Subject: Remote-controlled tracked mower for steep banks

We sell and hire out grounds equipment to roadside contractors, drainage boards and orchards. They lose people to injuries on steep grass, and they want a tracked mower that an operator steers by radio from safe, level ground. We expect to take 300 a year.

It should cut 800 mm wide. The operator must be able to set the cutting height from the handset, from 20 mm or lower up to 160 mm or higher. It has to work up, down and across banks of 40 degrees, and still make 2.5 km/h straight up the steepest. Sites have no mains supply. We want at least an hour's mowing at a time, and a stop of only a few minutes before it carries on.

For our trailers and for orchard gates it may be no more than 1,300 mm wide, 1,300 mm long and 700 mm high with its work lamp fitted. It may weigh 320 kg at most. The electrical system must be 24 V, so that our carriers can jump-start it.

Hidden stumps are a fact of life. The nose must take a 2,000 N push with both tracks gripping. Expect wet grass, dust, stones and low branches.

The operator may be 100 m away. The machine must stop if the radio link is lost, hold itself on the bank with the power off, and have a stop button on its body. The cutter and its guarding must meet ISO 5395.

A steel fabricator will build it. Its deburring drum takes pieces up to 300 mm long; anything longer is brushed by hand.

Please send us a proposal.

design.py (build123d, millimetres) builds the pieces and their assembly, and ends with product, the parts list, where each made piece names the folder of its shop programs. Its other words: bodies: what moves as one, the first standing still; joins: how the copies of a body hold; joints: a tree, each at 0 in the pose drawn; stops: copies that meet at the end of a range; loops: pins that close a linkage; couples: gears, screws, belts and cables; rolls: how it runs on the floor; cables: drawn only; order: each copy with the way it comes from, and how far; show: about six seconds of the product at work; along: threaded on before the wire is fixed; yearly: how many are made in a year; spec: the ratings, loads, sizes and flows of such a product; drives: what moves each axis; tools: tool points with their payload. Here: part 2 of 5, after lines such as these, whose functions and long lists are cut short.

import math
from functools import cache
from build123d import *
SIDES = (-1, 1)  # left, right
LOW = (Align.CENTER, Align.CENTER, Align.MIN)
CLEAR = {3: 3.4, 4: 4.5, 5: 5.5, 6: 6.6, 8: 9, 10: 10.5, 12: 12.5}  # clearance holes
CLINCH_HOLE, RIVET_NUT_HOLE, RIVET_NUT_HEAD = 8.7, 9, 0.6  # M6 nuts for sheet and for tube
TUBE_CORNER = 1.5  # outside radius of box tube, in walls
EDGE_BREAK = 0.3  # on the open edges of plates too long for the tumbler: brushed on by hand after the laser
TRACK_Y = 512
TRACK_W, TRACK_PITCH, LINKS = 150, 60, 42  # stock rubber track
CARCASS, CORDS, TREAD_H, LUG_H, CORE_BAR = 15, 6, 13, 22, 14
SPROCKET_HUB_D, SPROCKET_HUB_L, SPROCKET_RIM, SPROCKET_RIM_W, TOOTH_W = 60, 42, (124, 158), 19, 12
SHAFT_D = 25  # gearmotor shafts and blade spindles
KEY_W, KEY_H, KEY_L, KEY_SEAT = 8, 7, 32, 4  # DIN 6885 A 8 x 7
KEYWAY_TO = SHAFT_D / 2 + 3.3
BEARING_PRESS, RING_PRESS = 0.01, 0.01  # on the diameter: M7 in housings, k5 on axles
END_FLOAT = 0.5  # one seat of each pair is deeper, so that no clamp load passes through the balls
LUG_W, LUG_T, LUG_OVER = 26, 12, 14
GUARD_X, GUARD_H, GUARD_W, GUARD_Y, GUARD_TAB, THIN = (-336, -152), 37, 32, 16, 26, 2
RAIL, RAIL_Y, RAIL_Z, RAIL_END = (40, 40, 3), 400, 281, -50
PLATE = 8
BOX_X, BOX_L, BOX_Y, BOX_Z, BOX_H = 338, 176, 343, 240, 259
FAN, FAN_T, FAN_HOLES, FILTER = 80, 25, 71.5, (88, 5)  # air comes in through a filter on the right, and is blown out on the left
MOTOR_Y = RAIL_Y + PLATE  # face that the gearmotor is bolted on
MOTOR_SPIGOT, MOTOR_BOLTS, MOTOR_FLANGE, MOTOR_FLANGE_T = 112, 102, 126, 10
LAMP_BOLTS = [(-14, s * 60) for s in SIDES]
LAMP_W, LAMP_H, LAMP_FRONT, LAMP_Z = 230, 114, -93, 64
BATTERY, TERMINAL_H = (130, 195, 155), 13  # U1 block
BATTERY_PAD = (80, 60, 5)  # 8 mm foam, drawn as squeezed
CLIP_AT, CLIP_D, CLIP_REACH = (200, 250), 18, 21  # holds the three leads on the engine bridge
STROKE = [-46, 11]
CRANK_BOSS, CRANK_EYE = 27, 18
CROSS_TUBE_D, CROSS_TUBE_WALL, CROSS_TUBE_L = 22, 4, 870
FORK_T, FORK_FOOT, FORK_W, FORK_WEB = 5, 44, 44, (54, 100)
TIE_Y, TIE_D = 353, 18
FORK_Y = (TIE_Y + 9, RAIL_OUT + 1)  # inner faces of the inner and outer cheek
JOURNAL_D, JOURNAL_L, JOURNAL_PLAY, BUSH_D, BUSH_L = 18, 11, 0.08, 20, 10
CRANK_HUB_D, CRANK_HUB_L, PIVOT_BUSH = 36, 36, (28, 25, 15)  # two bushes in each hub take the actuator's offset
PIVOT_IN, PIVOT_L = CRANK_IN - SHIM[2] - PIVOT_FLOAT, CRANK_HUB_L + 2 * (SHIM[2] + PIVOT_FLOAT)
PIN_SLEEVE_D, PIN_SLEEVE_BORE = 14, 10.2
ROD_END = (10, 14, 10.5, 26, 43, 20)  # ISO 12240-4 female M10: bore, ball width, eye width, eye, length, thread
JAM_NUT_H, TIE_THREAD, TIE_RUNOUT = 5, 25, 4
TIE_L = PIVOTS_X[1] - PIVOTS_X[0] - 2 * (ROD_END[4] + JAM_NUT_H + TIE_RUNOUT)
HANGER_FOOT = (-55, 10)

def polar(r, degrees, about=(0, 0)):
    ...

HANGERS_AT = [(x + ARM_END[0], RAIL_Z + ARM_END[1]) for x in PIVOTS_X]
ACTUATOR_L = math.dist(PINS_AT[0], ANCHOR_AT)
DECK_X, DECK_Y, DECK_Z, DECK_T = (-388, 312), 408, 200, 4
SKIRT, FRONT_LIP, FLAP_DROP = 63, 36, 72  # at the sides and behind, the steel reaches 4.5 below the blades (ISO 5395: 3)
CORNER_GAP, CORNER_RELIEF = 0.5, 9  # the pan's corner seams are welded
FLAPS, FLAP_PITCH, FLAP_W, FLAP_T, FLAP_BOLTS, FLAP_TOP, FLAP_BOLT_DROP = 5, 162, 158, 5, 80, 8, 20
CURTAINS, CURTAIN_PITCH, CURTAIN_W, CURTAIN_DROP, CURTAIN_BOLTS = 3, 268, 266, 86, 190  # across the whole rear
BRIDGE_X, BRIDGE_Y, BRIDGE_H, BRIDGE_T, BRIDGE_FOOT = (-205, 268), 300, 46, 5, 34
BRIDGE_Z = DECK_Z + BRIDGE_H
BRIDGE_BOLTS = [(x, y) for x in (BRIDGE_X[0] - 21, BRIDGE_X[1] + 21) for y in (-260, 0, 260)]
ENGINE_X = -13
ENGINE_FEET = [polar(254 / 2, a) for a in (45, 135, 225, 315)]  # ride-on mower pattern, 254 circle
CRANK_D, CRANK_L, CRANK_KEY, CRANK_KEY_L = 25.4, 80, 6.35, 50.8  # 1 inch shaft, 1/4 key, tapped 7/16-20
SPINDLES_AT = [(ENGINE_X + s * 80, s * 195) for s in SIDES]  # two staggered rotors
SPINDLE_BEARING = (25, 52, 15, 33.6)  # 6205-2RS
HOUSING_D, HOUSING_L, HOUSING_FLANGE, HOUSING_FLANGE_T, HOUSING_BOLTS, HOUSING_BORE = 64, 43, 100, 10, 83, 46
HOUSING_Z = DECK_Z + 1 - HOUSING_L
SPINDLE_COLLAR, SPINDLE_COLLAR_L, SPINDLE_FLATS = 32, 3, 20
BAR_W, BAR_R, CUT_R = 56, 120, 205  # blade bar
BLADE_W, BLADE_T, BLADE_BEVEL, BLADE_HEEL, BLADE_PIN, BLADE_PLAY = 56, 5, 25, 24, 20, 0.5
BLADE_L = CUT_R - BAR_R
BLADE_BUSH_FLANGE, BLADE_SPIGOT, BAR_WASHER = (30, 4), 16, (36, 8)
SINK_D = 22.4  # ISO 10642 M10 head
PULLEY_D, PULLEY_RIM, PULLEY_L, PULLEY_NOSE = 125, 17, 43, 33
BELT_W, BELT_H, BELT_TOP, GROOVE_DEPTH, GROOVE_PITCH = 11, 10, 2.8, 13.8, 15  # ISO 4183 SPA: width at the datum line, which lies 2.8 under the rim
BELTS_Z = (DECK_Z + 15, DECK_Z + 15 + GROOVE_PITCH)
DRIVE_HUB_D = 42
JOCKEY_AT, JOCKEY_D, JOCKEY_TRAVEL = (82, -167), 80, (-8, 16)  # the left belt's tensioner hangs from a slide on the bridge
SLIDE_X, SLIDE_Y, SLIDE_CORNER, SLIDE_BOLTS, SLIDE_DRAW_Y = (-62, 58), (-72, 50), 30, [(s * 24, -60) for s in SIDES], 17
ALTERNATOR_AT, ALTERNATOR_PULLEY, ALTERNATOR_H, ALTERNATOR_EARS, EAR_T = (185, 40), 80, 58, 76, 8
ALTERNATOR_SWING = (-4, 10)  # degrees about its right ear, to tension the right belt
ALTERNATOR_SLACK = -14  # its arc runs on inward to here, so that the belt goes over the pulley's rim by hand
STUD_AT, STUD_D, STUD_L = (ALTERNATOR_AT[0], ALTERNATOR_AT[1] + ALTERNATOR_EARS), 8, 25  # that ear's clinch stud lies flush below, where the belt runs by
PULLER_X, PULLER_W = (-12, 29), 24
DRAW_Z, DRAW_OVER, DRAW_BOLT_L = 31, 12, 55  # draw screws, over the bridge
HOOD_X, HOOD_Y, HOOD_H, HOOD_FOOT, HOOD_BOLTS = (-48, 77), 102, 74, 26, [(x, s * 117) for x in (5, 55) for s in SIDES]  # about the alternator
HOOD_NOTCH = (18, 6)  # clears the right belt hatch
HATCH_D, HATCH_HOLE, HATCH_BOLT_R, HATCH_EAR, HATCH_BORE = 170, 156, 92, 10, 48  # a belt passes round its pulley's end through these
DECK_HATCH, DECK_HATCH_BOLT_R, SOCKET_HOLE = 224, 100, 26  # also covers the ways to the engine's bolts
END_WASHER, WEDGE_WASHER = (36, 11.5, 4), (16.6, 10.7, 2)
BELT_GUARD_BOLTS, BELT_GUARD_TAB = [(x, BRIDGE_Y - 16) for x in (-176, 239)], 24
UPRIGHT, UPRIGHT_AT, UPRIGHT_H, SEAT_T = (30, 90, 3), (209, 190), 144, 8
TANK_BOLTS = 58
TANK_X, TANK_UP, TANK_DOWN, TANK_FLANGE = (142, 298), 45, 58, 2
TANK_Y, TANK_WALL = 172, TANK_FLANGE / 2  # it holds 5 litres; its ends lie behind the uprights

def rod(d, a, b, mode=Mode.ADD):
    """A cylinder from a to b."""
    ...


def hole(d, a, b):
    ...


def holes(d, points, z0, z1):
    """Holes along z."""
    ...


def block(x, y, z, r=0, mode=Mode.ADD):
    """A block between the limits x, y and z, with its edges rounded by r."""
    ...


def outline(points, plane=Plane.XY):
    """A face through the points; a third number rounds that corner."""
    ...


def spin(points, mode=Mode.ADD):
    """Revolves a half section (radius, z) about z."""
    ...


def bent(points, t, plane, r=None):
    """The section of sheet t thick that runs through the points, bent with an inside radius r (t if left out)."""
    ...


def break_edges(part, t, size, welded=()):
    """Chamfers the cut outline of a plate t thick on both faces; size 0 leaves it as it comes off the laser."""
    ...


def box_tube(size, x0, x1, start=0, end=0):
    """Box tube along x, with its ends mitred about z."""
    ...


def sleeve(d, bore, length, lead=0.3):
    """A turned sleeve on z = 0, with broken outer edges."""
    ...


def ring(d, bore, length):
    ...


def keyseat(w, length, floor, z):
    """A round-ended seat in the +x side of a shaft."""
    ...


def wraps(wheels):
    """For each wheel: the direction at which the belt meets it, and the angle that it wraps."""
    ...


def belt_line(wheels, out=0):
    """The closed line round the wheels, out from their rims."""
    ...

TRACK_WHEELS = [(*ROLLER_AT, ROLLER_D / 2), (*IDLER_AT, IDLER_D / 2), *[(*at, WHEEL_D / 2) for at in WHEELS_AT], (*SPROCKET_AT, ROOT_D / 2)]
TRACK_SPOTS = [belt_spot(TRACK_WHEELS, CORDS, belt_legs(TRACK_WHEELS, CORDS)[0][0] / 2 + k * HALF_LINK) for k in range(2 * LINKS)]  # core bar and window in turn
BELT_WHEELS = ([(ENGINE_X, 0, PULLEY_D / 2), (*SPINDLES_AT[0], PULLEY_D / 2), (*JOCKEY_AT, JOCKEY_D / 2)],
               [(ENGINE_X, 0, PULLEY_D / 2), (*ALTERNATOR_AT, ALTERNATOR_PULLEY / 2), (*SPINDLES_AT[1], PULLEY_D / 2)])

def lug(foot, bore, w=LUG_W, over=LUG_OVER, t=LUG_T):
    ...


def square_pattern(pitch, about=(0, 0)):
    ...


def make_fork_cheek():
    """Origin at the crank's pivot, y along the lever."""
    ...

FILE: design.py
def make_inner_cheek():
    """Runs on down to the hub, so that the lever is a closed box"""
    with BuildPart() as part:
        add(make_fork_cheek())
        with BuildSketch():
            with BuildLine():
                Polyline((-CRANK_BOSS, 0), (-FORK_W / 2, FORK_FOOT), (FORK_W / 2, FORK_FOOT), (CRANK_BOSS, 0))
                ThreePointArc((CRANK_BOSS, 0), (0, -CRANK_BOSS), (-CRANK_BOSS, 0))
            make_face()
        extrude(amount=FORK_T / 2, both=True)
        holes(CRANK_HUB_D + 0.2, [(0, 0)], -FORK_T, FORK_T)
    return part.part


def make_fork_web():
    """Across the front edges of both cheeks."""
    with BuildPart() as part:
        with BuildSketch():
            RectangleRounded(FORK_Y[1] - FORK_Y[0] + 1, FORK_WEB[1] - FORK_WEB[0], 2)
        extrude(amount=FORK_T)
    return part.part


def make_cross_tube():
    with BuildPart() as part:
        Cylinder(CROSS_TUBE_D / 2, CROSS_TUBE_L)
        Cylinder(CROSS_TUBE_D / 2 - CROSS_TUBE_WALL, CROSS_TUBE_L, mode=Mode.SUBTRACT)
    return part.part


def make_journal():
    return sleeve(JOURNAL_D - JOURNAL_PLAY, CLEAR[12] - 0.3, JOURNAL_L)


def make_pivot_journal():
    return sleeve(PIVOT_BUSH[1] - JOURNAL_PLAY, CLEAR[12] - 0.3, PIVOT_L)


PIN_SLEEVE_IN = TIE_Y + ROD_END[1] / 2
PIN_SLEEVE_L = FORK_Y[1] + FORK_T + 1.5 - PIN_SLEEVE_IN


def make_pin_sleeve():
    """Passes through both cheeks and bears on the rod end's ball, so that the fork's gaps needn't fit."""
    return sleeve(PIN_SLEEVE_D, PIN_SLEEVE_BORE, PIN_SLEEVE_L)


ANCHOR_SLEEVE_L = RAIL[0] + 0.4  # proud of both walls, so that the nut clamps the sleeve and not the post
ANCHOR_IN = RAIL_Y - ANCHOR_SLEEVE_L / 2


def make_anchor_sleeve():
    """Takes the bolt's pull, so that the post isn't crushed"""
    return sleeve(PIN_SLEEVE_D, PIN_SLEEVE_BORE, ANCHOR_SLEEVE_L)


def make_tie_rod():
    half = [(TIE_D / 2, TIE_L / 2 - 1), (TIE_D / 2 - 1, TIE_L / 2), (5, TIE_L / 2), (5, TIE_L / 2 + TIE_THREAD - 1), (4, TIE_L / 2 + TIE_THREAD), (0, TIE_L / 2 + TIE_THREAD)]
    with BuildPart() as part:
        spin(half + [(r, -z) for r, z in half[::-1]])
    return part.part


def make_hanger():
    """Origin at its pin."""
    foot = DECK_Z - HANGERS_AT[0][1]
    with BuildPart() as part:
        with BuildSketch():
            with BuildLine():
                left, right = polar(CRANK_EYE, 150), polar(CRANK_EYE, -8)
                Polyline(left, (HANGER_FOOT[0], foot), (HANGER_FOOT[1], foot), right)
                ThreePointArc(right, (0, CRANK_EYE), left)
            make_face()
        extrude(amount=PLATE / 2, both=True)
        holes(CLEAR[12], [(0, 0)], -PLATE, PLATE)
    return part.part


# Deck

FLAPS_Y = [(k - (FLAPS - 1) / 2) * FLAP_PITCH for k in range(FLAPS)]
FLAP_BOLTS_Y = [y + s * FLAP_BOLTS / 2 for y in FLAPS_Y for s in SIDES]
CURTAINS_Y = [(k - (CURTAINS - 1) / 2) * CURTAIN_PITCH for k in range(CURTAINS)]
REAR_BOLTS_Y = [y + s * CURTAIN_BOLTS / 2 for y in CURTAINS_Y for s in SIDES]
HATCH_EARS, DECK_HATCH_BOLTS = [polar(HATCH_BOLT_R, a) for a in (0, -90)], [polar(DECK_HATCH_BOLT_R, a) for a in (0, 90, 180, 270)]
BRIDGE_HATCH_BOLTS = [(x - s * u, y - s * v) for s, (x, y) in zip(SIDES, SPINDLES_AT) for u, v in HATCH_EARS]
HOOD_BOLTS_AT = [(ALTERNATOR_AT[0] + x, ALTERNATOR_AT[1] + y) for x, y in HOOD_BOLTS]
SLIDE_BOLTS_AT = [(JOCKEY_AT[0] + x, JOCKEY_AT[1] + y) for x, y in SLIDE_BOLTS]
CLIP_BOLT_AT = (CLIP_AT[0], CLIP_AT[1] + CLIP_REACH)
BRIDGE_NUTS = [(x, s * y) for s in SIDES for x, y in BELT_GUARD_BOLTS] + BRIDGE_HATCH_BOLTS + HOOD_BOLTS_AT + [CLIP_BOLT_AT]
HOUSING_BOLTS_AT = [polar(HOUSING_BOLTS / 2, a) for a in (45, 135, 225, 315)]


def make_deck(brushed=EDGE_BREAK):
    """A pan with closed corners; z = 0 is its top face."""
    t, (x0, x1), inside = DECK_T, DECK_X, DECK_Y - DECK_T - CORNER_GAP
    with BuildPart() as part:
        points = [(x0 + t / 2, -FRONT_LIP), (x0 + t / 2, -t / 2), (x1 - t / 2, -t / 2), (x1 - t / 2, -SKIRT)]
        extrude(bent(points, t, Plane.XZ), DECK_Y - CORNER_RELIEF, both=True)
        points = [(t / 2 - DECK_Y, -SKIRT), (t / 2 - DECK_Y, -t / 2), (DECK_Y - t / 2, -t / 2), (DECK_Y - t / 2, -SKIRT)]
        extrude(bent(points, t, Plane.YZ.offset(x0 + CORNER_RELIEF)), x1 - x0 - 2 * CORNER_RELIEF, dir=(1, 0, 0))
        for x, depth in ((x0, FRONT_LIP), (x1 - t, SKIRT)):
            block((x, x + t), (-inside, inside), (-depth, -CORNER_RELIEF))
        for y in (-DECK_Y, DECK_Y - t):
            block(DECK_X, (y, y + t), (-SKIRT, -CORNER_RELIEF))
        holes(HOUSING_D + 0.4, SPINDLES_AT, -t, 0)
        holes(CLEAR[8], [(x + u, y + v) for x, y in SPINDLES_AT for u, v in HOUSING_BOLTS_AT] + BRIDGE_BOLTS, -t, 0)
        for d, places in ((HATCH_HOLE, [(0, 0)]), (SOCKET_HOLE, ENGINE_FEET), (CLINCH_HOLE, DECK_HATCH_BOLTS)):
            holes(d, [(ENGINE_X + x, y) for x, y in places], -t, 0)
        for x, places in ((x0, FLAP_BOLTS_Y), (x1 - t, REAR_BOLTS_Y)):
            for y in places:
                hole(CLEAR[6], (x, y, -FLAP_BOLT_DROP), (x + t, y, -FLAP_BOLT_DROP))
        corner_seams = part.edges().filter_by(Axis.Z).filter_by(lambda edge: inside - CORNER_GAP < abs(edge.center().Y) < DECK_Y - t / 2)
        break_edges(part, t, brushed, corner_seams)
    return part.part


def flap_outline(width, low):
    return [(s * width / 2, FLAP_BOLT_DROP - drop, r) for s, drop, r in ((-1, low, 12), (1, low, 12), (1, FLAP_TOP, 4), (-1, FLAP_TOP, 4))]


def rubber_flap(width, low, bolts):
    with BuildPart() as part:
        extrude(outline(flap_outline(width, low)), FLAP_T, dir=(0, 0, 1))
        holes(CLEAR[6], [(s * bolts / 2, 0) for s in SIDES], 0, FLAP_T)
    return part.part


def make_flap():
    return rubber_flap(FLAP_W, FLAP_DROP, FLAP_BOLTS)


def make_curtain():
    """Hangs behind the steel lip, which keeps it out of the blades; at the lowest cut it trails on the ground."""
    return rubber_flap(CURTAIN_W, CURTAIN_DROP, CURTAIN_BOLTS)


def make_belt_hatch():
    """Over each spindle's pulley; its two ears lie clear of the engine"""
    with BuildPart() as part:
        with BuildSketch():
            Circle(HATCH_D / 2)
            for at in HATCH_EARS:
                add(Face(belt_line([(0, 0, HATCH_D / 3), (*at, HATCH_EAR)])))
        extrude(amount=THIN)
        holes(HATCH_BORE, [(0, 0)], 0, THIN)
        holes(CLEAR[6], HATCH_EARS, 0, THIN)
    return part.part


def make_deck_hatch():
    """Under the engine's pulley"""
    with BuildPart() as part:
        with BuildSketch():
            RectangleRounded(DECK_HATCH, DECK_HATCH, 20)
        extrude(amount=THIN)
        holes(HATCH_BORE, [(0, 0)], 0, THIN)
        holes(CLEAR[6], DECK_HATCH_BOLTS, 0, THIN)
    return part.part


def make_engine_bridge(brushed=EDGE_BREAK):
    """A hat section over the belts; z = 0 is the deck's top."""
    t, (x0, x1) = BRIDGE_T, BRIDGE_X
    top = (BRIDGE_H - t, BRIDGE_H)
    with BuildPart() as part:
        points = [(x0 - BRIDGE_FOOT, t / 2), (x0 + t / 2, t / 2), (x0 + t / 2, BRIDGE_H - t / 2), (x1 - t / 2, BRIDGE_H - t / 2), (x1 - t / 2, t / 2), (x1 + BRIDGE_FOOT, t / 2)]
        extrude(bent(points, t, Plane.XZ), BRIDGE_Y, both=True)
        holes(CLEAR[8], BRIDGE_BOLTS, 0, t)
        holes(64, [(ENGINE_X, 0)], *top)
        holes(11, [(ENGINE_X + x, y) for x, y in ENGINE_FEET], *top)
        holes(HATCH_HOLE, SPINDLES_AT, *top)
        pivot, swing = STUD_AT, ALTERNATOR_SWING[1] - ALTERNATOR_SWING[0]
        with BuildSketch(Plane.XY.offset(top[0])):
            with Locations((JOCKEY_AT[0] + sum(JOCKEY_TRAVEL) / 2, JOCKEY_AT[1])):  # the jockey pulley drops through
                SlotCenterToCenter(JOCKEY_TRAVEL[1] - JOCKEY_TRAVEL[0], JOCKEY_D + 10)
            with Locations(polar(ALTERNATOR_EARS, sum(ALTERNATOR_SWING) / 2 - 90, pivot)):
                SlotCenterToCenter(math.radians(swing) * ALTERNATOR_EARS, ALTERNATOR_PULLEY + 10)
            # the arc holds the square neck of the alternator's bolt
            SlotArc(Edge.make_three_point_arc(*[polar(2 * ALTERNATOR_EARS, a - 90, pivot) for a in (ALTERNATOR_SLACK, 0, ALTERNATOR_SWING[1])]), CLEAR[8])
        extrude(amount=t, mode=Mode.SUBTRACT)
        holes(8, SLIDE_BOLTS_AT, *top)  # M8
        holes(STUD_D, [STUD_AT], *top)
        holes(CLINCH_HOLE, BRIDGE_NUTS, *top)
        break_edges(part, t, brushed)
    return part.part


def drawn_plate(x, y, draw_y, draw_z):
    """A plate with its rear end turned up and tapped for a draw screw."""
    t = BRIDGE_T
    extrude(bent([(x[0], t / 2), (x[1] - t / 2, t / 2), (x[1] - t / 2, draw_z + DRAW_OVER)], t, Plane.XZ.offset(-y[0])), y[1] - y[0], dir=(0, 1, 0))
    hole(8, (x[1] - t, draw_y, draw_z), (x[1], draw_y, draw_z))  # M8


def make_jockey_slide():
    """Carries the jockey pulley, and lifts out with it for a change of belt"""
    x, y = SLIDE_X[0], SLIDE_Y[1]
    with BuildPart() as part:
        drawn_plate(SLIDE_X, SLIDE_Y, SLIDE_DRAW_Y, DRAW_Z)
        holes(CLEAR[10], [(0, 0)], 0, BRIDGE_T)
        with BuildSketch():
            add(outline([(x, y - SLIDE_CORNER), (x + SLIDE_CORNER, y), (x, y)]))
            with Locations(*[(u - sum(JOCKEY_TRAVEL) / 2, v) for u, v in SLIDE_BOLTS]):
                SlotCenterToCenter(JOCKEY_TRAVEL[1] - JOCKEY_TRAVEL[0], CLEAR[8])
        extrude(amount=BRIDGE_T, mode=Mode.SUBTRACT)
    return part.part


def make_belt_puller():
    """On the alternator's left ear"""
    with BuildPart() as part:
        drawn_plate(PULLER_X, (-PULLER_W / 2, PULLER_W / 2), 0, DRAW_Z - EAR_T)
        holes(CLEAR[8], [(0, 0)], 0, BRIDGE_T)
    return part.part


def make_draw_lug():
    return lug(DRAW_Z, CLEAR[8] + 1, LUG_W, DRAW_OVER + 1, PLATE)


def make_alternator_hood():
    """Keeps the alternator's heat from the tank, and spilt petrol from the alternator; open at both ends for air"""
    half = [(HOOD_Y + HOOD_FOOT, THIN / 2), (HOOD_Y, THIN / 2), (HOOD_Y, HOOD_H - THIN / 2)]
    with BuildPart() as part:
        extrude(bent(half + [(-y, z) for y, z in half[::-1]], THIN, Plane.YZ.offset(HOOD_X[0])), HOOD_X[1] - HOOD_X[0], dir=(1, 0, 0))
        block((HOOD_X[0], HOOD_X[0] + HOOD_NOTCH[0]), (-HOOD_Y - HOOD_FOOT, HOOD_Y + HOOD_FOOT), (0, HOOD_NOTCH[1]), mode=Mode.SUBTRACT)
        holes(CLEAR[6], HOOD_BOLTS, 0, THIN)
    return part.part


BELT_GUARD_X = (BELT_GUARD_BOLTS[0][0] + BELT_GUARD_BOLTS[1][0]) / 2


def make_belt_guard():
    """Closes an end of the bridge; origin on the bridge's upper edge"""
    with BuildPart() as part:
        points = [(-30, THIN / 2), (THIN * 1.5, THIN / 2), (THIN * 1.5, 2 - BRIDGE_H)]
        for x, _ in BELT_GUARD_BOLTS:
            extrude(bent(points, THIN, Plane.YZ.offset(x - BELT_GUARD_X)), BELT_GUARD_TAB / 2, both=True)
        half = (BRIDGE_X[1] - BRIDGE_X[0]) / 2 - 2 * BRIDGE_T
        block((-half, half), (THIN, 2 * THIN), (2 - BRIDGE_H, -2 * THIN))
        holes(CLEAR[6], [(x - BELT_GUARD_X, y - BRIDGE_Y) for x, y in BELT_GUARD_BOLTS], 0, THIN)
    return part.part


def make_tank_upright():
    with BuildPart() as part:
        box_tube(UPRIGHT, 0, UPRIGHT_H)
    return part.part


def make_tank_seat():
    with BuildPart() as part:
        with BuildSketch():
            RectangleRounded(UPRIGHT[1], UPRIGHT[0], TUBE_CORNER * UPRIGHT[2])
        extrude(amount=SEAT_T)
        holes(8, [(s * TANK_BOLTS / 2, 0) for s in SIDES], 0, SEAT_T)  # M8
    return part.part


def make_tank_clamp():
    with BuildPart() as part:
        with BuildSketch():
            RectangleRounded(UPRIGHT[1], UPRIGHT[0], TUBE_CORNER * UPRIGHT[2])
        extrude(amount=THIN)
        holes(CLEAR[8], [(s * TANK_BOLTS / 2, 0) for s in SIDES], 0, THIN)
    return part.part


# Cutter

FLANGE_TOP = DECK_Z - DECK_T - HOUSING_Z


def make_spindle_housing():
    seat, width, r, flange = (SPINDLE_BEARING[1] - BEARING_PRESS) / 2, SPINDLE_BEARING[2], HOUSING_D / 2, HOUSING_FLANGE / 2
    under = FLANGE_TOP - HOUSING_FLANGE_T
    with BuildPart() as part:
        spin([(seat + 0.5, 0), (r - 0.5, 0), (r, 0.5), (r, under), (flange - 0.5, under), (flange, under + 0.5), (flange, FLANGE_TOP - 0.5), (flange - 0.5, FLANGE_TOP),
              (r, FLANGE_TOP), (r, HOUSING_L - 0.5), (r - 0.5, HOUSING_L), (seat + 0.5, HOUSING_L), (seat, HOUSING_L - 0.5), (seat, HOUSING_L - width),
              (HOUSING_BORE / 2, HOUSING_L - width), (HOUSING_BORE / 2, width + END_FLOAT), (seat, width + END_FLOAT), (seat, 0.5)])
        holes(8, HOUSING_BOLTS_AT, under, FLANGE_TOP)  # M8
    return part.part


SPINDLE_ENDS = (1 - SPINDLE_COLLAR_L - PLATE, HOUSING_L + PULLEY_L - 1)  # 1 short of the washers, so that the screws clamp
SPINDLE_KEY_Z = HOUSING_L + PULLEY_L / 2
END_SCREW_L, END_TAP = 25, 26


def end_tap(z, way):
    """Section of an M10 hole in a shaft's end."""
    return [(5, z), (5, z + way * END_TAP), (4.25, z + way * END_TAP), (4.25, z + way * (END_TAP + 4)), (0, z + way * (END_TAP + 5.5))]


def make_spindle():
    """z = 0 is the collar that the lower bearing stands on."""
    r, (z0, z1), slip = SHAFT_D / 2, SPINDLE_ENDS, SHAFT_D / 2 - 0.02
    with BuildPart() as part:
        spin(end_tap(z0, 1)[::-1] + [(r - 0.5, z0), (r, z0 + 0.5), (r, -SPINDLE_COLLAR_L), (SPINDLE_COLLAR / 2, -SPINDLE_COLLAR_L), (SPINDLE_COLLAR / 2, 0),
                                     (r, 0), (r, HOUSING_L), (slip, HOUSING_L + 0.5), (slip, z1 - 0.5), (slip - 0.5, z1)] + end_tap(z1, -1))
        for s in SIDES:
            block((-r, r), sorted((s * SPINDLE_FLATS / 2, s * r)), (z0, -SPINDLE_COLLAR_L), mode=Mode.SUBTRACT)
        keyseat(KEY_W, KEY_L, r - KEY_SEAT, SPINDLE_KEY_Z)
    return part.part


def make_bearing_spacer():
    return sleeve(SPINDLE_COLLAR, SHAFT_D + 0.3, HOUSING_L - 2 * SPINDLE_BEARING[2])


def flank(d):
    """The slope of a groove's side. ISO 4183, SPA: 34 degrees up to a datum diameter of 118, and 38 above."""
    return math.tan(math.radians(19 if d > 118 else 17))


def vee(d, z):
    """A groove, going up a pulley's rim of datum diameter d."""
    r, top, low = d / 2 + BELT_TOP, BELT_W / 2 + BELT_TOP * flank(d), BELT_W / 2 - (GROOVE_DEPTH - BELT_TOP) * flank(d)
    return [(r, z - top), (r - GROOVE_DEPTH, z - low), (r - GROOVE_DEPTH, z + low), (r, z + top)]


PULLEY_GROOVE = BELTS_Z[0] - HOUSING_Z - HOUSING_L
PULLEY_R = PULLEY_D / 2 + BELT_TOP
PULLEY_HUB_D = 40


def make_spindle_pulley():
    """Fitted hub up on the left spindle and hub down on the right one."""
    bore, z0, z1, hub, nose = SHAFT_D / 2, PULLEY_GROOVE - PULLEY_RIM / 2, PULLEY_GROOVE + PULLEY_RIM / 2, PULLEY_HUB_D / 2, PULLEY_NOSE / 2
    with BuildPart() as part:
        spin([(bore, 0), (nose, 0), (hub, hub - nose), (hub, z0), (PULLEY_R, z0), *vee(PULLEY_D, PULLEY_GROOVE), (PULLEY_R, z1), (hub, z1),
              (hub, PULLEY_L - hub + nose), (nose, PULLEY_L), (bore, PULLEY_L)])
        block((0, KEYWAY_TO), (-KEY_W / 2, KEY_W / 2), (0, PULLEY_L), mode=Mode.SUBTRACT)
    return part.part


DRIVE_ENDS = (-CRANK_L - 1, -4)  # from the engine's foot
DRIVE_GROOVES = [z - BRIDGE_Z for z in BELTS_Z]
DRIVE_KEYWAY_TO = CRANK_D / 2 + 2.9


def make_engine_pulley():
    bore, hub, (z0, z1) = CRANK_D / 2 + 0.01, DRIVE_HUB_D / 2, DRIVE_ENDS
    low, high = DRIVE_GROOVES[0] - PULLEY_RIM / 2, DRIVE_GROOVES[1] + PULLEY_RIM / 2
    with BuildPart() as part:
        spin([(bore, z0), (hub - 0.5, z0), (hub, z0 + 0.5), (hub, low), (PULLEY_R, low), *vee(PULLEY_D, DRIVE_GROOVES[0]), *vee(PULLEY_D, DRIVE_GROOVES[1]),
              (PULLEY_R, high), (hub, high), (hub, z1), (bore + 0.5, z1), (bore, z1 - 0.5)])
        block((0, DRIVE_KEYWAY_TO), (-CRANK_KEY / 2, CRANK_KEY / 2), (z0, z1), mode=Mode.SUBTRACT)
    return part.part


def make_end_washer():
    return ring(*END_WASHER)


def make_blade_bar():
    with BuildPart() as part:
        with BuildSketch():
            SlotCenterToCenter(2 * BAR_R, BAR_W)
        extrude(amount=PLATE)
        with BuildSketch():  # driven by the spindle's flats
            Circle(SHAFT_D / 2 + 0.15)
            Rectangle(2 * SHAFT_D, SPINDLE_FLATS + 0.3, mode=Mode.INTERSECT)
        extrude(amount=PLATE, mode=Mode.SUBTRACT)
        holes(BLADE_SPIGOT, [(s * BAR_R, 0) for s in SIDES], 0, PLATE)
    return part.part


BLADE_EDGE_FROM, BLADE_LAND = 28, 0.5
BLADE_RUN = (BLADE_T - BLADE_LAND) / math.tan(math.radians(BLADE_BEVEL))


def blade_blank():
    w, run = BLADE_W / 2, math.ceil(BLADE_RUN)
    with BuildPart() as part:
        extrude(outline([(-BLADE_HEEL, -w + run, 10), (BLADE_EDGE_FROM - 12, -w + run), (BLADE_EDGE_FROM, -w), (BLADE_L + 1, -w), (BLADE_L + 1, w), (BLADE_EDGE_FROM, w),
                         (BLADE_EDGE_FROM - 12, w - run), (-BLADE_HEEL, w - run, 10)]), BLADE_T, dir=(0, 0, 1))
        Cylinder(BLADE_L, BLADE_T, align=LOW, mode=Mode.INTERSECT)  # however it swings, its tip stays inside the cutting circle
        holes(BLADE_PIN + 0.3, [(0, 0)], 0, BLADE_T)
    return part.part


def make_blade():
    """Swings on its bush; both long edges are ground, so it cuts either way round."""
    w = BLADE_W / 2
    with BuildPart() as part:
        add(blade_blank())
        for s in SIDES:
            extrude(outline([(s * w, BLADE_LAND), (s * w, BLADE_T), (s * (w - BLADE_RUN), BLADE_T)], Plane.YZ), BLADE_L, dir=(1, 0, 0), mode=Mode.SUBTRACT)
    return part.part


def sunk_bore(z0, z1):
    """Section of an M10 hole down from z1, countersunk in the face at z0."""
    return [(CLEAR[10] / 2, z1), (CLEAR[10] / 2, z0 + (SINK_D - CLEAR[10]) / 2), (SINK_D / 2, z0)]


BUSH_ENDS, SPIGOT_PLAY = (-BLADE_T - BLADE_PLAY - BLADE_BUSH_FLANGE[1], PLATE - 0.5), 0.12


def make_blade_bush():
    """Case hardened; its shoulder at z = 0 bears on the blade bar, and its spigot takes the blade's pull off the screw."""
    (flange, t), (z0, z1), r = BLADE_BUSH_FLANGE, BUSH_ENDS, (BLADE_SPIGOT - SPIGOT_PLAY) / 2
    with BuildPart() as part:
        spin(sunk_bore(z0, z1) + [(flange / 2, z0), (flange / 2, z0 + t), (BLADE_PIN / 2, z0 + t), (BLADE_PIN / 2, 0), (r, 0), (r, z1 - 0.5), (r - 0.5, z1)])
    return part.part


def make_bar_washer():
    """z = 0 bears on the blade bar; the screw's head is sunk, so that nothing hangs below the skirts."""
    r, t = BAR_WASHER[0] / 2, BAR_WASHER[1]
    with BuildPart() as part:
        spin(sunk_bore(-t, 0) + [(r - 2, -t), (r, 2 - t), (r, 0)])
    return part.part


# Bought: rubber track and belts

TREAD_FOOT = [(-23, 17), (0, 21), (23, 17), (26, 35), (15, 47), (15, 56), (20, 74.5)]  # half of a Y-shaped block: along, across
TREAD_TOP = [(-15, 25), (0, 28), (15, 25), (18, 32), (6.5, 44), (6.5, 57), (11, 68)]
GUIDE_FOOT, GUIDE_TOP = (15, 11, 25.5), (9, 13, 23)  # half length, inner face, outer face


@cache
def make_track():
    def frustum(foot, top, z0, z1):
        return Solid.make_loft([Wire.make_polygon([(z, u, v) for u, v in points]) for points, z in ((foot, z0), (top, z1))], ruled=True)

    def oblong(u, v0, v1):
        return [(-u, v0), (u, v0), (u, v1), (-u, v1)]

    def whole(half):
        return half + [(-u, v) for u, v in half[:2:-1]]

    link = [frustum(*([(u, s * v) for u, v in whole(p)] for p in (TREAD_FOOT, TREAD_TOP)), CARCASS - 4, CARCASS + TREAD_H) for s in SIDES]
    link += [frustum(*(oblong(u, s * a, s * b) for u, a, b in (GUIDE_FOOT, GUIDE_TOP)), 4, -LUG_H) for s in SIDES]
    link += [frustum(oblong(20, -15, 15), oblong(13, -11, 11), CARCASS - 4, CARCASS + 5)]  # over the core bar
    reach = (TRACK_PITCH - CORE_BAR) / 2
    window = [frustum(oblong(reach, -8.5, 8.5), oblong(reach, -8, 8), -4, CARCASS - 1),  # between two core bars; two teeth enter it
              frustum(oblong(7, -7.5, 7.5), oblong(7, -7.5, 7.5), 0, CARCASS + 1)]  # lets mud out
    dimples = [Solid.make_cylinder(3.5, 4, Plane((CARCASS + TREAD_H - 3, 11, s * 31), z_dir=(1, 0, 0))) for s in SIDES]
    spots = [Location((x, z, 0), (0, 0, way)) for (x, z), way in TRACK_SPOTS]
    with BuildPart() as part:
        for inside, width in ((0, TRACK_W - 40), (2, TRACK_W - 20), (5, TRACK_W)):
            extrude(Face(belt_line(TRACK_WHEELS, CARCASS), [belt_line(TRACK_WHEELS, inside)]), width / 2, both=True)
        add([at * solid for at in spots[::2] for solid in link])
        add([at * (window[0] + window[1]) for at in spots[1::2]] + [at * solid for at in spots[::2] for solid in dimples], mode=Mode.SUBTRACT)
    return part.part

def v_belt(wheels):
    top, low = (BELT_W / 2 + rise * flank(PULLEY_D) for rise in (BELT_TOP, BELT_TOP - BELT_H))
    start = wraps(wheels)[0][0]
    plane = Plane(origin=polar(wheels[0][2], start, wheels[0][:2]), x_dir=polar(1, start), z_dir=polar(1, start + 90))
    with BuildPart() as part:
        sweep(outline([(BELT_TOP, -top), (BELT_TOP, top), (BELT_TOP - BELT_H, low), (BELT_TOP - BELT_H, -low)], plane), belt_line(wheels))
    return part.part


def make_left_belt():
    return v_belt(BELT_WHEELS[0])


def make_right_belt():
    return v_belt(BELT_WHEELS[1])


JOCKEY_TOP, JOCKEY_TAP = BRIDGE_Z - BELTS_Z[0], 24


def make_jockey_sheave():
    with BuildPart() as part:
        r = JOCKEY_D / 2 + BELT_TOP
        spin([(10.1, -5), (18, -5), (22, -PULLEY_RIM / 2), (r, -PULLEY_RIM / 2), *vee(JOCKEY_D, 0), (r, PULLEY_RIM / 2), (22, PULLEY_RIM / 2), (18, 5), (10.1, 5)])
    return part.part


def make_jockey_hub():
    with BuildPart() as part:
        spin([(0, -7), (12, -7), (12, -5.1), (10, -5.1), (10, 5.1), (14, 5.1), (14, JOCKEY_TOP), (5, JOCKEY_TOP), (5, JOCKEY_TOP - JOCKEY_TAP), (0, JOCKEY_TOP - JOCKEY_TAP)])
    return part.part


# Bought: gearmotor. z = 0 is its flange, the shaft points to +z

SPROCKET_SEAT = TRACK_Y - MOTOR_Y - SPROCKET_HUB_L / 2
MOTOR_TAIL, BRAKE_L = -150, 36


def make_gear_case():
    with BuildPart() as part:
        with BuildSketch():
            RectangleRounded(MOTOR_FLANGE, MOTOR_FLANGE, 12)
        extrude(amount=MOTOR_FLANGE_T)
        spin([(0, -PLATE), (MOTOR_SPIGOT / 2 - 1, -PLATE), (MOTOR_SPIGOT / 2, 1 - PLATE), (MOTOR_SPIGOT / 2, 1), (59, 1), (58, 46, 6), (38, 52), (36, 78, 3), (0, 78)])
        spin([(0, -PLATE), (9, -PLATE), (9, 0), (50, 0), (50, 38), (26, 38), (26, 50), (31, 50), (31, 74), (15.2, 74), (15.2, 78), (0, 78)], Mode.SUBTRACT)
        holes(CLEAR[8], square_pattern(MOTOR_BOLTS), 0, MOTOR_FLANGE_T)
    return part.part


def make_output_bearing():
    return ring(62, 30.1, 24)  # 3206, double row


def make_output_shaft():
    """Shaft, carrier and planets."""
    end = SPROCKET_SEAT + SPROCKET_HUB_L - 1
    r = SHAFT_D / 2 - 0.01
    with BuildPart() as part:
        spin([(0, 26), (44, 26), (44, 36), (18, 36), (18, 49.9), (15, 49.9), (15, SPROCKET_SEAT), (r, SPROCKET_SEAT), (r, end - 1), (r - 1, end)] + end_tap(end, -1))
        with Locations((0, 0, 4)):
            with PolarLocations(28.5, 3):
                Cylinder(21, 22, align=LOW)
        keyseat(KEY_W, KEY_L, SHAFT_D / 2 - KEY_SEAT, SPROCKET_SEAT + SPROCKET_HUB_L / 2)
    return part.part


def make_motor_housing():
    with BuildPart() as part:
        spin([(0, MOTOR_TAIL), (53, MOTOR_TAIL, 3), (53, MOTOR_TAIL + 14), (47, MOTOR_TAIL + 14), (47, -22), (53, -22), (53, -PLATE), (0, -PLATE)])
        with Locations((0, 0, MOTOR_TAIL + 14)):
            with PolarLocations(49.5, 24):
                Box(8, 2.5, -22 - MOTOR_TAIL - 14, align=LOW)
        holes(86, [(0, 0)], MOTOR_TAIL + 12, -20)
        holes(15.1, [(0, 0)], MOTOR_TAIL, -PLATE)
    return part.part


def make_motor_stator():
    with BuildPart() as part:
        spin([(27, -120), (29, -120), (29, -132, 3), (40, -132, 3), (40, -120), (43, -120), (43, -40), (40, -40), (40, -28, 3), (29, -28, 3), (29, -40), (27, -40)])
    return part.part


def make_motor_rotor():
    """Magnet rotor, with the sun pinion at one end and the brake disc at the other."""
    with BuildPart() as part:
        spin([(0, MOTOR_TAIL - 10), (32, MOTOR_TAIL - 10), (32, MOTOR_TAIL - 4), (7.5, MOTOR_TAIL - 4), (7.5, MOTOR_TAIL + 12.1), (10, MOTOR_TAIL + 12.1), (10, -120), (26.4, -120),
              (26.4, -40), (10, -40), (10, -20.1), (7.5, -20.1), (7.5, 2), (7, 2), (7, 25), (0, 25)])
    return part.part


def make_motor_brake():
    with BuildPart() as part:
        spin([(0, MOTOR_TAIL - BRAKE_L), (44, MOTOR_TAIL - BRAKE_L, 5), (44, MOTOR_TAIL), (35, MOTOR_TAIL), (35, MOTOR_TAIL - 10.3), (0, MOTOR_TAIL - 10.3)])
    return part.part


# Bought: linear actuator. Origin at its rear pin, which lies along y; the rod points to +z, the motor lies at +x

ACTUATOR_GEARS, ACTUATOR_MOTOR, ACTUATOR_NOSE, ACTUATOR_OFFSET = (40, 62), 152, 167, 40


def make_actuator_case():
    with BuildPart() as part:
        with BuildSketch(Plane.XY.offset(ACTUATOR_GEARS[0])):
            add(Face(belt_line([(0, 0, 20), (ACTUATOR_OFFSET, 0, 24)])))
        extrude(amount=ACTUATOR_GEARS[1] - ACTUATOR_GEARS[0])
        fillet(part.faces().sort_by(Axis.Z)[0].edges(), 4)
        spin([(0, -11), (10, -11, 2), (10, 22), (14, 22), (14, 28), (11, 28), (11, 41), (16.5, 41), (16.5, ACTUATOR_NOSE - 14), (20, ACTUATOR_NOSE - 14, 1), (20, ACTUATOR_NOSE, 2), (0, ACTUATOR_NOSE)])
        block((-20, -12), (-7, 7), (60, ACTUATOR_NOSE - 10), 2)  # limit switch channel
        for s in SIDES:
            rod(6, (-6, s * 17, ACTUATOR_NOSE - 7), (-6, s * 21.5, ACTUATOR_NOSE - 7))  # screws of the nose cap
            rod(7, (-12, s * 12, ACTUATOR_GEARS[1]), (-12, s * 12, ACTUATOR_GEARS[1] + 9))  # and of the gear cover
            with BuildSketch(Plane.XZ.offset(s * 22)) as pocket:
                with Locations((4, ACTUATOR_GEARS[0] + 9)):
                    SlotOverall(12, 5)
            extrude(pocket.sketch, 3, both=True, mode=Mode.SUBTRACT)
        holes(20.1, [(0, 0)], ACTUATOR_GEARS[1], ACTUATOR_NOSE)
        rod(12, (0, 0, ACTUATOR_GEARS[1]), (0, 0, ACTUATOR_NOSE - 4))  # lead screw
        hole(PIN_SLEEVE_D + 0.1, (0, -12, 0), (0, 12, 0))
    return part.part


def make_actuator_motor():
    with BuildPart() as part:
        spin([(0, ACTUATOR_GEARS[1]), (23, ACTUATOR_GEARS[1]), (23, ACTUATOR_MOTOR - 7), (22.4, ACTUATOR_MOTOR - 6.5), (23, ACTUATOR_MOTOR - 6), (23, ACTUATOR_MOTOR, 2), (8, ACTUATOR_MOTOR), (7, ACTUATOR_MOTOR + 3), (0, ACTUATOR_MOTOR + 3)])
        for s in SIDES:
            rod(6.5, (0, s * 16, ACTUATOR_MOTOR), (0, s * 16, ACTUATOR_MOTOR + 2.5))
    return part.part


def make_actuator_rod():
    start, eye = ACTUATOR_GEARS[1] + 2 - STROKE[0], ACTUATOR_L - 59
    with BuildPart() as part:
        spin([(6.2, start), (10, start), (10, eye), (16, eye, 1.5), (16, ACTUATOR_L + 13, 3), (0, ACTUATOR_L + 13), (0, eye), (6.2, eye)])
        for s in SIDES:  # the eye is flattened on both sides
            extrude(outline([(s * 16.5, eye + 8), (s * 16.5, ACTUATOR_L + 14), (s * 9, ACTUATOR_L + 14), (s * 9, eye + 36)], Plane.YZ), 20, both=True, mode=Mode.SUBTRACT)
        hole(PIN_SLEEVE_D + 0.1, (0, -20, ACTUATOR_L), (0, 20, ACTUATOR_L))
    return part.part


# Bought: engine. Origin on the crankshaft at its foot; the cylinder points to -x

CYLINDER_Y, CASE_H, SHROUD_Z, GRILLE_Z, GRILLE_R = -37, 139, 139, 232, 99
SHROUD_PLAN = [(146, 0), (128, 74), (74, 130), (0, 148), (-80, 139), (-160, 120), (-218, 108), (-254, 102), (-274, 88), (-280, 52), (-282, 0)]
SHROUD_SCREW = (-78, 104, 231)
SHROUD_ROWS = [(139, 0, 0), (155, 0, 1), (170, 1, 3), (184, 3, 10), (195, 8, 24), (202, 17, 44), (205, 30, 66)]  # height, inset, more inset at the nose
SPINE_ROWS = [(-274, 66, 166), (-262, 68, 186), (-243, 70, 205), (-215, 72, 219), (-170, 76, 227), (-120, 82, 230), (-55, 92, 230)]  # x, half width, top
CLEANER_PLAN = [(-72, -215), (-80, -168), (-115, -152), (-175, -140), (-232, -138), (-260, -160), (-262, -205), (-232, -243), (-170, -266), (-105, -272), (-79, -255)]
CLEANER_ROWS = [(146, 1, 0), (163, 2, 2), (180, 4, 8), (193, 9, 22), (201, 17, 42), (204, 28, 62)]


def dome(plan, rows):
    """A moulding lofted through its anticlockwise plan, drawn in row by row, and most at its -x end."""
    x0, x1 = min(p[0] for p in plan), max(p[0] for p in plan)
    wires = []
    for z, inset, nose in rows:
        points = []
        for before, (x, y), after in zip(plan[-1:] + plan, plan, plan[1:] + plan[:1]):
            way = (Vector(after) - Vector(before)).normalized()
            points.append(Vector(x - way.Y * inset + nose * ((x1 - x) / (x1 - x0)) ** 3, y + way.X * inset, z))
        wires.append(Wire([Edge.make_spline(points, periodic=True, parameters=list(range(len(points) + 1)))]))
    return Solid.make_loft(wires)


def make_engine_shroud():
    with BuildPart() as part:
        add(dome(SHROUD_PLAN + [(x, -y) for x, y in SHROUD_PLAN[-2:0:-1]], SHROUD_ROWS))
        loft([outline([(-w - 14, 150), (w + 14, 150), (w + 12, top - 14), (w - 4, top - 1, 12), (0, top + 1, 300), (4 - w, top - 1, 12), (-w - 12, top - 14)], Plane.YZ.offset(x)) for x, w, top in SPINE_ROWS])
        spin([(0, 190), (126, 190), (121, 207), (111, 226), (106, GRILLE_Z + 1, 3), (0, GRILLE_Z + 1)])
        label = Plane(origin=(-170, 0, 222), x_dir=(1, 0, 0.12), z_dir=(-0.12, 0, 1))
        extrude(outline([(-52, -48, 12), (48, -56, 6), (48, 56, 6), (-52, 48, 12)], label), 20, dir=label.z_dir, mode=Mode.SUBTRACT)
        with Locations((*SHROUD_SCREW[:2], 186)):
            Cone(22, 14, SHROUD_SCREW[2] - 186, align=LOW)
        spin([(0, SHROUD_Z), (112, SHROUD_Z), (112, 196), (92, 226), (92, GRILLE_Z + 1), (0, GRILLE_Z + 1)], Mode.SUBTRACT)
        block((-235, -60), (-88, 88), (SHROUD_Z, 185), mode=Mode.SUBTRACT)  # air duct to the cylinder
    return part.part


def make_shroud_screw():
    with BuildPart() as part:
        add(hexagon(10, 1, 6.6))
        spin([(0, 0), (9, 0), (9, 1.2), (4.8, 2), (0, 2)])
    return part.part


def make_engine_grille():
    low, top = GRILLE_Z + 1, GRILLE_Z + 24
    with BuildPart() as part:
        spin([(GRILLE_R - 5, low), (GRILLE_R, low), (GRILLE_R - 2, top + 2, 3), (GRILLE_R - 10, top + 3), (GRILLE_R - 10, top - 1), (GRILLE_R - 6, top - 1)])
        with Locations((0, 0, low + 4)):
            with PolarLocations(GRILLE_R - 3, 48):
                Box(14, 7.5, top - low - 6, align=LOW, mode=Mode.SUBTRACT)
        with BuildSketch(Plane.XY.offset(top)):
            for r in range(80, 25, -9):
                Circle(r + 1.7)
                Circle(r - 1.7, mode=Mode.SUBTRACT)
            Circle(20)
            with PolarLocations(55, 16):
                Rectangle(74, 3)
        extrude(amount=4)
    return part.part


def make_crankcase():
    y = CYLINDER_Y
    with BuildPart() as part:
        spin([(0, -3), (31, -3), (31, 0), (116, 0), (122, 42), (128, 42), (128, 52), (122, 52), (116, CASE_H), (0, CASE_H)])
        with Locations(*ENGINE_FEET):
            Cylinder(15, 42, align=LOW)
        block((-227, -95), (y - 46, y + 46), (24, 118), 8)
        for x in range(-218, -125, 11):  # cooling fins
            block((x, x + 3), (y - 60, y + 62), (14, CASE_H))
        rod(30, (-195, y - 40, 66), (-195, -122, 66))  # inlet port
        rod(34, (-195, y + 40, 72), (-195, 60, 72))  # exhaust port
        holes(CRANK_D + 9.7, [(0, 0)], -3, CASE_H)
        holes(170, [(0, 0)], 22, 112)
        holes(10, ENGINE_FEET, 0, 28)  # M10
    return part.part


def make_crankshaft():
    """With its webs, flywheel and fan."""
    r = CRANK_D / 2
    with BuildPart() as part:
        spin([(0, 30 - CRANK_L), (11.1 / 2, 30 - CRANK_L), (11.1 / 2, -CRANK_L), (r - 1, -CRANK_L), (r, 1 - CRANK_L), (r, DRIVE_ENDS[1]), (17.5, DRIVE_ENDS[1]), (17.5, 22.1), (24, 22.1), (24, 30),
              (68, 30), (68, 52), (21, 52), (21, 82), (68, 82), (68, 104), (24, 104), (24, 111.9), (17.5, 111.9), (17.5, 146), (100, 146), (100, 184), (18, 184), (18, 206), (0, 206)])
        with Locations((0, 0, 184)):
            with PolarLocations(66, 14):
                Box(40, 3, 36, align=LOW)
        keyseat(CRANK_KEY, CRANK_KEY_L, r - 3.6, -CRANK_L / 2)
    return part.part


def make_valve_cover():
    y = CYLINDER_Y
    with BuildPart() as part:
        loft([outline([(y - w, 66 - h, r), (y + w, 66 - h, r), (y + w, 66 + h, r), (y - w, 66 + h, r)], Plane.YZ.offset(x)) for x, w, h, r in ((-231, 52, 46, 14), (-278, 48, 42, 14))], ruled=True)
        fillet(part.faces().sort_by(Axis.X)[0].edges(), 9)
        extrude(outline([(y - 62, 12, 9), (y + 62, 12, 9), (y + 62, 120, 9), (y - 62, 120, 9)], Plane.YZ.offset(-231)), 4, dir=(1, 0, 0))
        extrude(outline([(-266, y - 32, 6), (-242, y - 32, 6), (-242, y + 32, 6), (-266, y + 32, 6)], Plane.XY.offset(107.5)), 8, dir=(0, 0, 1), mode=Mode.SUBTRACT)  # pressed panel
        for u, z in square_pattern(100, (0, 66)):
            rod(9, (-231, y + 1.1 * u, z), (-237, y + 1.1 * u, z))
    return part.part


def make_air_cleaner():
    with BuildPart() as part:
        add(dome(CLEANER_PLAN, CLEANER_ROWS))
        add(dome(CLEANER_PLAN, [(139, -2, 0), (147, -2, 0)]))  # rim of the cover
        add(dome(CLEANER_PLAN, [(118, 7, 0), (140, 2, 0)]))  # base
        block((-216, -150), (-216, -180), (44, 90), 12)  # elbow to the carburettor
        rod(34, (-170, -198, 76), (-170, -198, 120))
        hole(44, (-240, -192, 184), (-240, -192, 220))
        with Locations((-240, -192, 183)):
            Cone(13, 17, 28, align=LOW)  # knob
        with BuildSketch(Plane.XY.offset(202)):  # ribbed panel
            for k in range(5):
                with Locations((-148, -224 + 8 * k)):
                    SlotOverall(76 - 7 * abs(k - 2), 4.5)
        extrude(amount=10, mode=Mode.SUBTRACT)
    return part.part


def make_carburettor():
    with BuildPart() as part:
        block((-222, -168), (-130, -122), (46, 86), 3)
        rod(36, (-195, -128, 66), (-195, -180, 66))
        rod(46, (-195, -156, 52), (-195, -156, 18))  # float bowl
        rod(18, (-195, -156, 80), (-195, -156, 104))
        block((-236, -190), (-168, -146), (98, 104), 2)  # throttle lever
        rod(12, (-190, -156, 58), (-140, -156, 58))  # fuel inlet
    return part.part


TAIL_PIPE = [(-238, 66), (-286, -8), (-390, -30)]  # x, z: it blows forward over the deck's edge, under the front bar and away from every lead


def make_muffler():
    with BuildPart() as part:
        rod(32, (-195, 60, 72), (-195, 112, 72))
        with Locations(Location((-272, 142, 78), (0, 90, 0))):
            Cylinder(44, 170, align=LOW)
        fillet(part.edges().filter_by(GeomType.CIRCLE).filter_by(lambda e: e.radius > 40), 12)
        path = Wire.make_polygon([(x, 142, z) for x, z in TAIL_PIPE], close=False)
        path = path.fillet_2d(40, [path.vertices().sort_by(Axis.X)[1]])
        with BuildSketch(Plane(origin=path @ 0, z_dir=path % 0)):
            Circle(12)
            Circle(10.5, mode=Mode.SUBTRACT)
        sweep(path=path)
    return part.part


def make_starter():
    with BuildPart() as part:
        rod(60, (62, 148, 56), (62, 148, 126))
        rod(40, (62, 148, 126), (62, 148, 134))
        block((40, 72), (118, 140), (124, SHROUD_Z))
        rod(28, (104, 146, 66), (104, 146, 116))  # solenoid
        block((80, 100), (140, 152), (90, 112))
        rod(257, (0, 0, 0), (0, 0, SHROUD_Z), Mode.SUBTRACT)
    return part.part


def make_governor_plate():
    """Throttle servo, stop coil and the oil filler's tube."""
    with BuildPart() as part:
        block((8, 84), (-156, -129), (62, 124), 4)
        block((20, 60), (-140, -110), (124, SHROUD_Z))
        block((0, 92), (-162, -129), (62, 68), 2)
        rod(16, (112, -146, 50), (112, -146, 150))
        rod(16, (112, -146, 58), (76, -101, 58))
        rod(25, (112, -146, 146), (112, -146, 182))
        block((80, 112), (-150, -142), (100, 112))
        rod(26, (40, -166, 164), (66, -172, 150))
        rod(16, (60, -171, 154), (80, -156, 118))
        rod(257, (0, 0, 0), (0, 0, 124), Mode.SUBTRACT)
        spin([(0, 124), (118, 124), (118, SHROUD_Z), (0, SHROUD_Z)], Mode.SUBTRACT)
    return part.part


def make_fuel_pump():
    with BuildPart() as part:
        rod(20, (14, -160, 138), (14, -160, 182))
        rod(10, (14, -156, 124), (14, -158, 140))
        rod(14, (14, -162, 178), (44, -162, 186))
        rod(20, (34, -163, 183.5), (48, -163, 187))
        block((4, 24), (-166, -146), (120, 124), mode=Mode.SUBTRACT)
    return part.part


def knob(d, h, flutes, flute_d):
    with BuildPart() as part:
        Cylinder(d / 2, h, align=LOW)
        fillet(part.edges().sort_by(Axis.Z)[-1], min(4, h / 4))
        with PolarLocations(d / 2 + flute_d / 4, flutes):
            Cylinder(flute_d / 2, h, align=LOW, mode=Mode.SUBTRACT)
    return part.part


def make_oil_cap():
    return knob(44, 20, 12, 8)


# Bought: alternator, tank, lamp

def make_alternator():
    """z = 0 is its foot"""
    top = ALTERNATOR_H
    with BuildPart() as part:
        spin([(8.55, 0), (55, 0), (55, 14), (57, 14), (57, 36), (55, 36), (55, top, 6), (0, top), (0, top - 3), (8.55, top - 3), (8.55, 46), (44, 46), (44, 10), (8.55, 10)])
        with BuildSketch():
            SlotCenterToCenter(2 * ALTERNATOR_EARS, 26, rotation=90)
            Circle(50, mode=Mode.SUBTRACT)
        extrude(amount=EAR_T)
        with Locations((0, 0, 39)):
            with PolarLocations(55, 18):
                Box(8, 7, 11, align=LOW, mode=Mode.SUBTRACT)
        holes(8.5, [(0, s * ALTERNATOR_EARS) for s in SIDES], 0, EAR_T)
    return part.part


def make_alternator_rotor():
    z, r = BELTS_Z[1] - BRIDGE_Z, ALTERNATOR_PULLEY / 2 + BELT_TOP
    with BuildPart() as part:
        spin([(0, z - PULLEY_RIM / 2), (r, z - PULLEY_RIM / 2), *vee(ALTERNATOR_PULLEY, z), (r, z + PULLEY_RIM / 2), (12, z + PULLEY_RIM / 2), (12, -0.1), (8.5, -0.1),
              (8.5, 10.1), (12, 10.1), (12, 13), (43, 13), (43, 43), (8.5, 43), (8.5, ALTERNATOR_H - 4), (0, ALTERNATOR_H - 4)])
    return part.part


TANK_CAP_AT, TANK_VENT_AT, TANK_GAUGE_AT, TANK_TAP_AT = (186, -50), (196, 78), (198, -104), (165, -110)
TANK_PLUGS_AT, TANK_SEAM, EDGING_T = [(254, 97), (268, 72)], 5, 1.5


def tank_plan(out, z=0):
    (x0, x1), y, r = TANK_X, TANK_Y + out, 20 + out
    return outline([(x0 - out, -y, r), (x1 + out, -y, r), (x1 + out, y, r), (x0 - out, y, r)], Plane.XY.offset(z))


def tank_body(inset):
    """The tank's form, inset from its outside."""
    (x0, x1), y = TANK_X, TANK_Y - inset
    with BuildPart() as part:
        block((x0 + inset, x1 - inset), (-y, y), (inset - TANK_DOWN, TANK_UP - inset), 20 - inset)
        block((x0 - 10 - inset, x0 + 26 + inset), (-58 - inset, 58 + inset), (14 - inset, TANK_UP + 20), 12 + inset, Mode.SUBTRACT)  # dent for the engine's shroud
    return part.part


def make_fuel_tank():
    """Two pressed halves, seam welded; z = 0 is the underside of the seam."""
    with BuildPart() as part:
        add(tank_body(0))
        extrude(tank_plan(TANK_SEAM), TANK_FLANGE, dir=(0, 0, 1))
        with BuildSketch():
            with Locations((UPRIGHT_AT[0], 0)):
                RectangleRounded(UPRIGHT[1], 2 * UPRIGHT_AT[1] + UPRIGHT[0], 6)
        extrude(amount=TANK_FLANGE)
        rod(40, (*TANK_CAP_AT, TANK_UP - 1), (*TANK_CAP_AT, TANK_UP + 5))
        rod(14, (*TANK_TAP_AT, 1 - TANK_DOWN), (*TANK_TAP_AT, -TANK_DOWN - 18))
        add(tank_body(TANK_WALL), mode=Mode.SUBTRACT)
        holes(CLEAR[8], [(UPRIGHT_AT[0] + k * TANK_BOLTS / 2, s * UPRIGHT_AT[1]) for k in SIDES for s in SIDES], 0, TANK_FLANGE)
    return part.part


def tank_edging(x):
    """Rubber channel on the seam, between the limits x."""
    with BuildPart() as part:
        extrude(tank_plan(TANK_SEAM + EDGING_T, -EDGING_T), TANK_FLANGE + 2 * EDGING_T, dir=(0, 0, 1))
        extrude(tank_plan(0.5, -EDGING_T), TANK_FLANGE + 2 * EDGING_T, dir=(0, 0, 1), mode=Mode.SUBTRACT)
        extrude(tank_plan(TANK_SEAM), TANK_FLANGE, dir=(0, 0, 1), mode=Mode.SUBTRACT)
        block(x, (-2 * TANK_Y, 2 * TANK_Y), (-TANK_DOWN, TANK_UP), mode=Mode.INTERSECT)
    return part.part


def make_front_edging():
    return tank_edging((0, UPRIGHT_AT[0] - UPRIGHT[1] / 2 - 1))


def make_rear_edging():
    return tank_edging((UPRIGHT_AT[0] + UPRIGHT[1] / 2 + 1, BOX_X))


def make_tank_plug():
    return hexagon(13, 0, 4)


def make_tank_cap():
    return knob(54, 18, 8, 12)


def make_tank_vent():
    return knob(22, 14, 6, 5)


def make_tank_gauge():
    with BuildPart() as part:
        spin([(0, 0), (15, 0), (15, 2), (9, 3), (7, 6), (0, 6)])
    return part.part


def lamp_face(x, inset):
    """The lamp's barrel-shaped outline, on the canopy."""
    w, h = LAMP_W / 2 - inset, LAMP_H / 2 - inset
    half = [(w - 15, -h, 24), (w, 0, 80), (w - 15, h, 24)]
    return outline([(y, LAMP_Z + z, r) for y, z, r in half] + [(-y, LAMP_Z + z, r) for y, z, r in half[::-1]], Plane.YZ.offset(x))


def lamp_bead(x, width):
    """The guard has two: one holds the lens, one sits in a groove of the housing"""
    with BuildPart() as part:
        extrude(lamp_face(x, 6), width, dir=(1, 0, 0))
        extrude(lamp_face(x, 8), width, dir=(1, 0, 0), mode=Mode.SUBTRACT)
    return part.part


def make_lamp_housing():
    x = LAMP_FRONT
    with BuildPart() as part:
        loft([lamp_face(x + 22, 6), lamp_face(x + 44, 6), lamp_face(x + 64, 13)], ruled=True)
        extrude(lamp_face(x + 22, 11), 22, dir=(1, 0, 0), mode=Mode.SUBTRACT)
        add(lamp_bead(x + 38, 4), mode=Mode.SUBTRACT)
        for y in range(-77, 78, 14):  # cooling fins
            block((x + 63, x + 69), (y - 1.5, y + 1.5), (LAMP_Z - 34, LAMP_Z + 34))
        block((x + 48, -3), (-92, 92), (0, 3))  # bracket
        for s in SIDES:
            block((x + 48, x + 70), sorted((s * 86, s * 92)), (0, LAMP_Z - 20))
        holes(CLEAR[6], LAMP_BOLTS, 0, 3)
    return part.part


def make_lamp_reflector():
    x = LAMP_FRONT
    with BuildPart() as part:
        extrude(lamp_face(x + 22, 11), 22, dir=(1, 0, 0))
        for y, z, w, h in ((0, 0, 32, 22), (-62, 0, 24, 24), (62, 0, 24, 24), (0, 35, 50, 8), (0, -35, 50, 8)):
            loft([outline([(y - a, LAMP_Z + z - b, r), (y + a, LAMP_Z + z - b, r), (y + a, LAMP_Z + z + b, r), (y - a, LAMP_Z + z + b, r)], Plane.YZ.offset(x + depth))
                  for depth, a, b, r in ((22, w, h, min(w, h) * 0.6), (36, w - 5, h - 4, min(w, h) * 0.4))], ruled=True, mode=Mode.SUBTRACT)
        for y in (-17, 0, 17):  # diodes
            for z in (-11, 0, 11):
                rod(8, (x + 36, y, LAMP_Z + z), (x + 32, y, LAMP_Z + z))
    return part.part


def make_lamp_lens():
    with BuildPart() as part:
        extrude(lamp_face(LAMP_FRONT + 19, 6), 3, dir=(1, 0, 0))
    return part.part


def make_lamp_guard():
    x = LAMP_FRONT
    with BuildPart() as part:
        extrude(lamp_face(x, 0), 42, dir=(1, 0, 0))
        extrude(lamp_face(x, 6), 42, dir=(1, 0, 0), mode=Mode.SUBTRACT)
        fillet(part.faces().sort_by(Axis.X)[0].edges(), 2)
        block((x - 9, x + 17), (-62, 62), (-10, LAMP_Z), 6, Mode.SUBTRACT)
        block((x + 10, x + 17), (-LAMP_W, LAMP_W), (LAMP_Z - 30, LAMP_Z + 30), 3, Mode.SUBTRACT)
        for s in SIDES:
            hole(4, (x + 12, -LAMP_W, LAMP_Z + s * 38), (x + 12, LAMP_W, LAMP_Z + s * 38))
        add([lamp_bead(x + 17, 2), lamp_bead(x + 38, 4)])
    return part.part


# Bought: electrics

TERMINALS, UNIT_FOOT = [(52, s * 62) for s in SIDES], 4


def make_battery():
    l, w, h = BATTERY
    with BuildPart() as part:
        block((-l / 2, l / 2), (-w / 2, w / 2), (0, h), 4)
        for x, y in TERMINALS:
            rod(16, (x, y, h), (x, y, h + TERMINAL_H))
    return part.part


def make_terminal_boot():
    """Pushed over each live post and its lug; the lead comes out at the top."""
    with BuildPart() as part:
        spin([(7.9, 0), (11, 0), (11, TERMINAL_H + 6, 3), (5, TERMINAL_H + 6), (5, TERMINAL_H + 3), (7.9, TERMINAL_H + 3)])
    return part.part


def make_air_filter():
    with BuildPart() as part:
        Cylinder(FILTER[0] / 2, FILTER[1], align=LOW)
    return part.part


FILTER_FRAME_T = FILTER[1] + 2


def make_filter_frame():
    d, t = FILTER
    with BuildPart() as part:
        with BuildSketch():
            RectangleRounded(d + 4, d + 4, 6)
            Circle(d / 2 - 3, mode=Mode.SUBTRACT)
            with PolarLocations(0, 4):
                Rectangle(d, 3, rotation=22.5)
                Rectangle(d, 3, rotation=67.5)
        extrude(amount=FILTER_FRAME_T)
        holes(d, [(0, 0)], 0, t)
        holes(CLEAR[3], square_pattern(FAN_HOLES), 0, FILTER_FRAME_T)
    return part.part


def make_battery_pad():
    with BuildPart() as part:
        Box(*BATTERY_PAD, align=LOW)
    return part.part
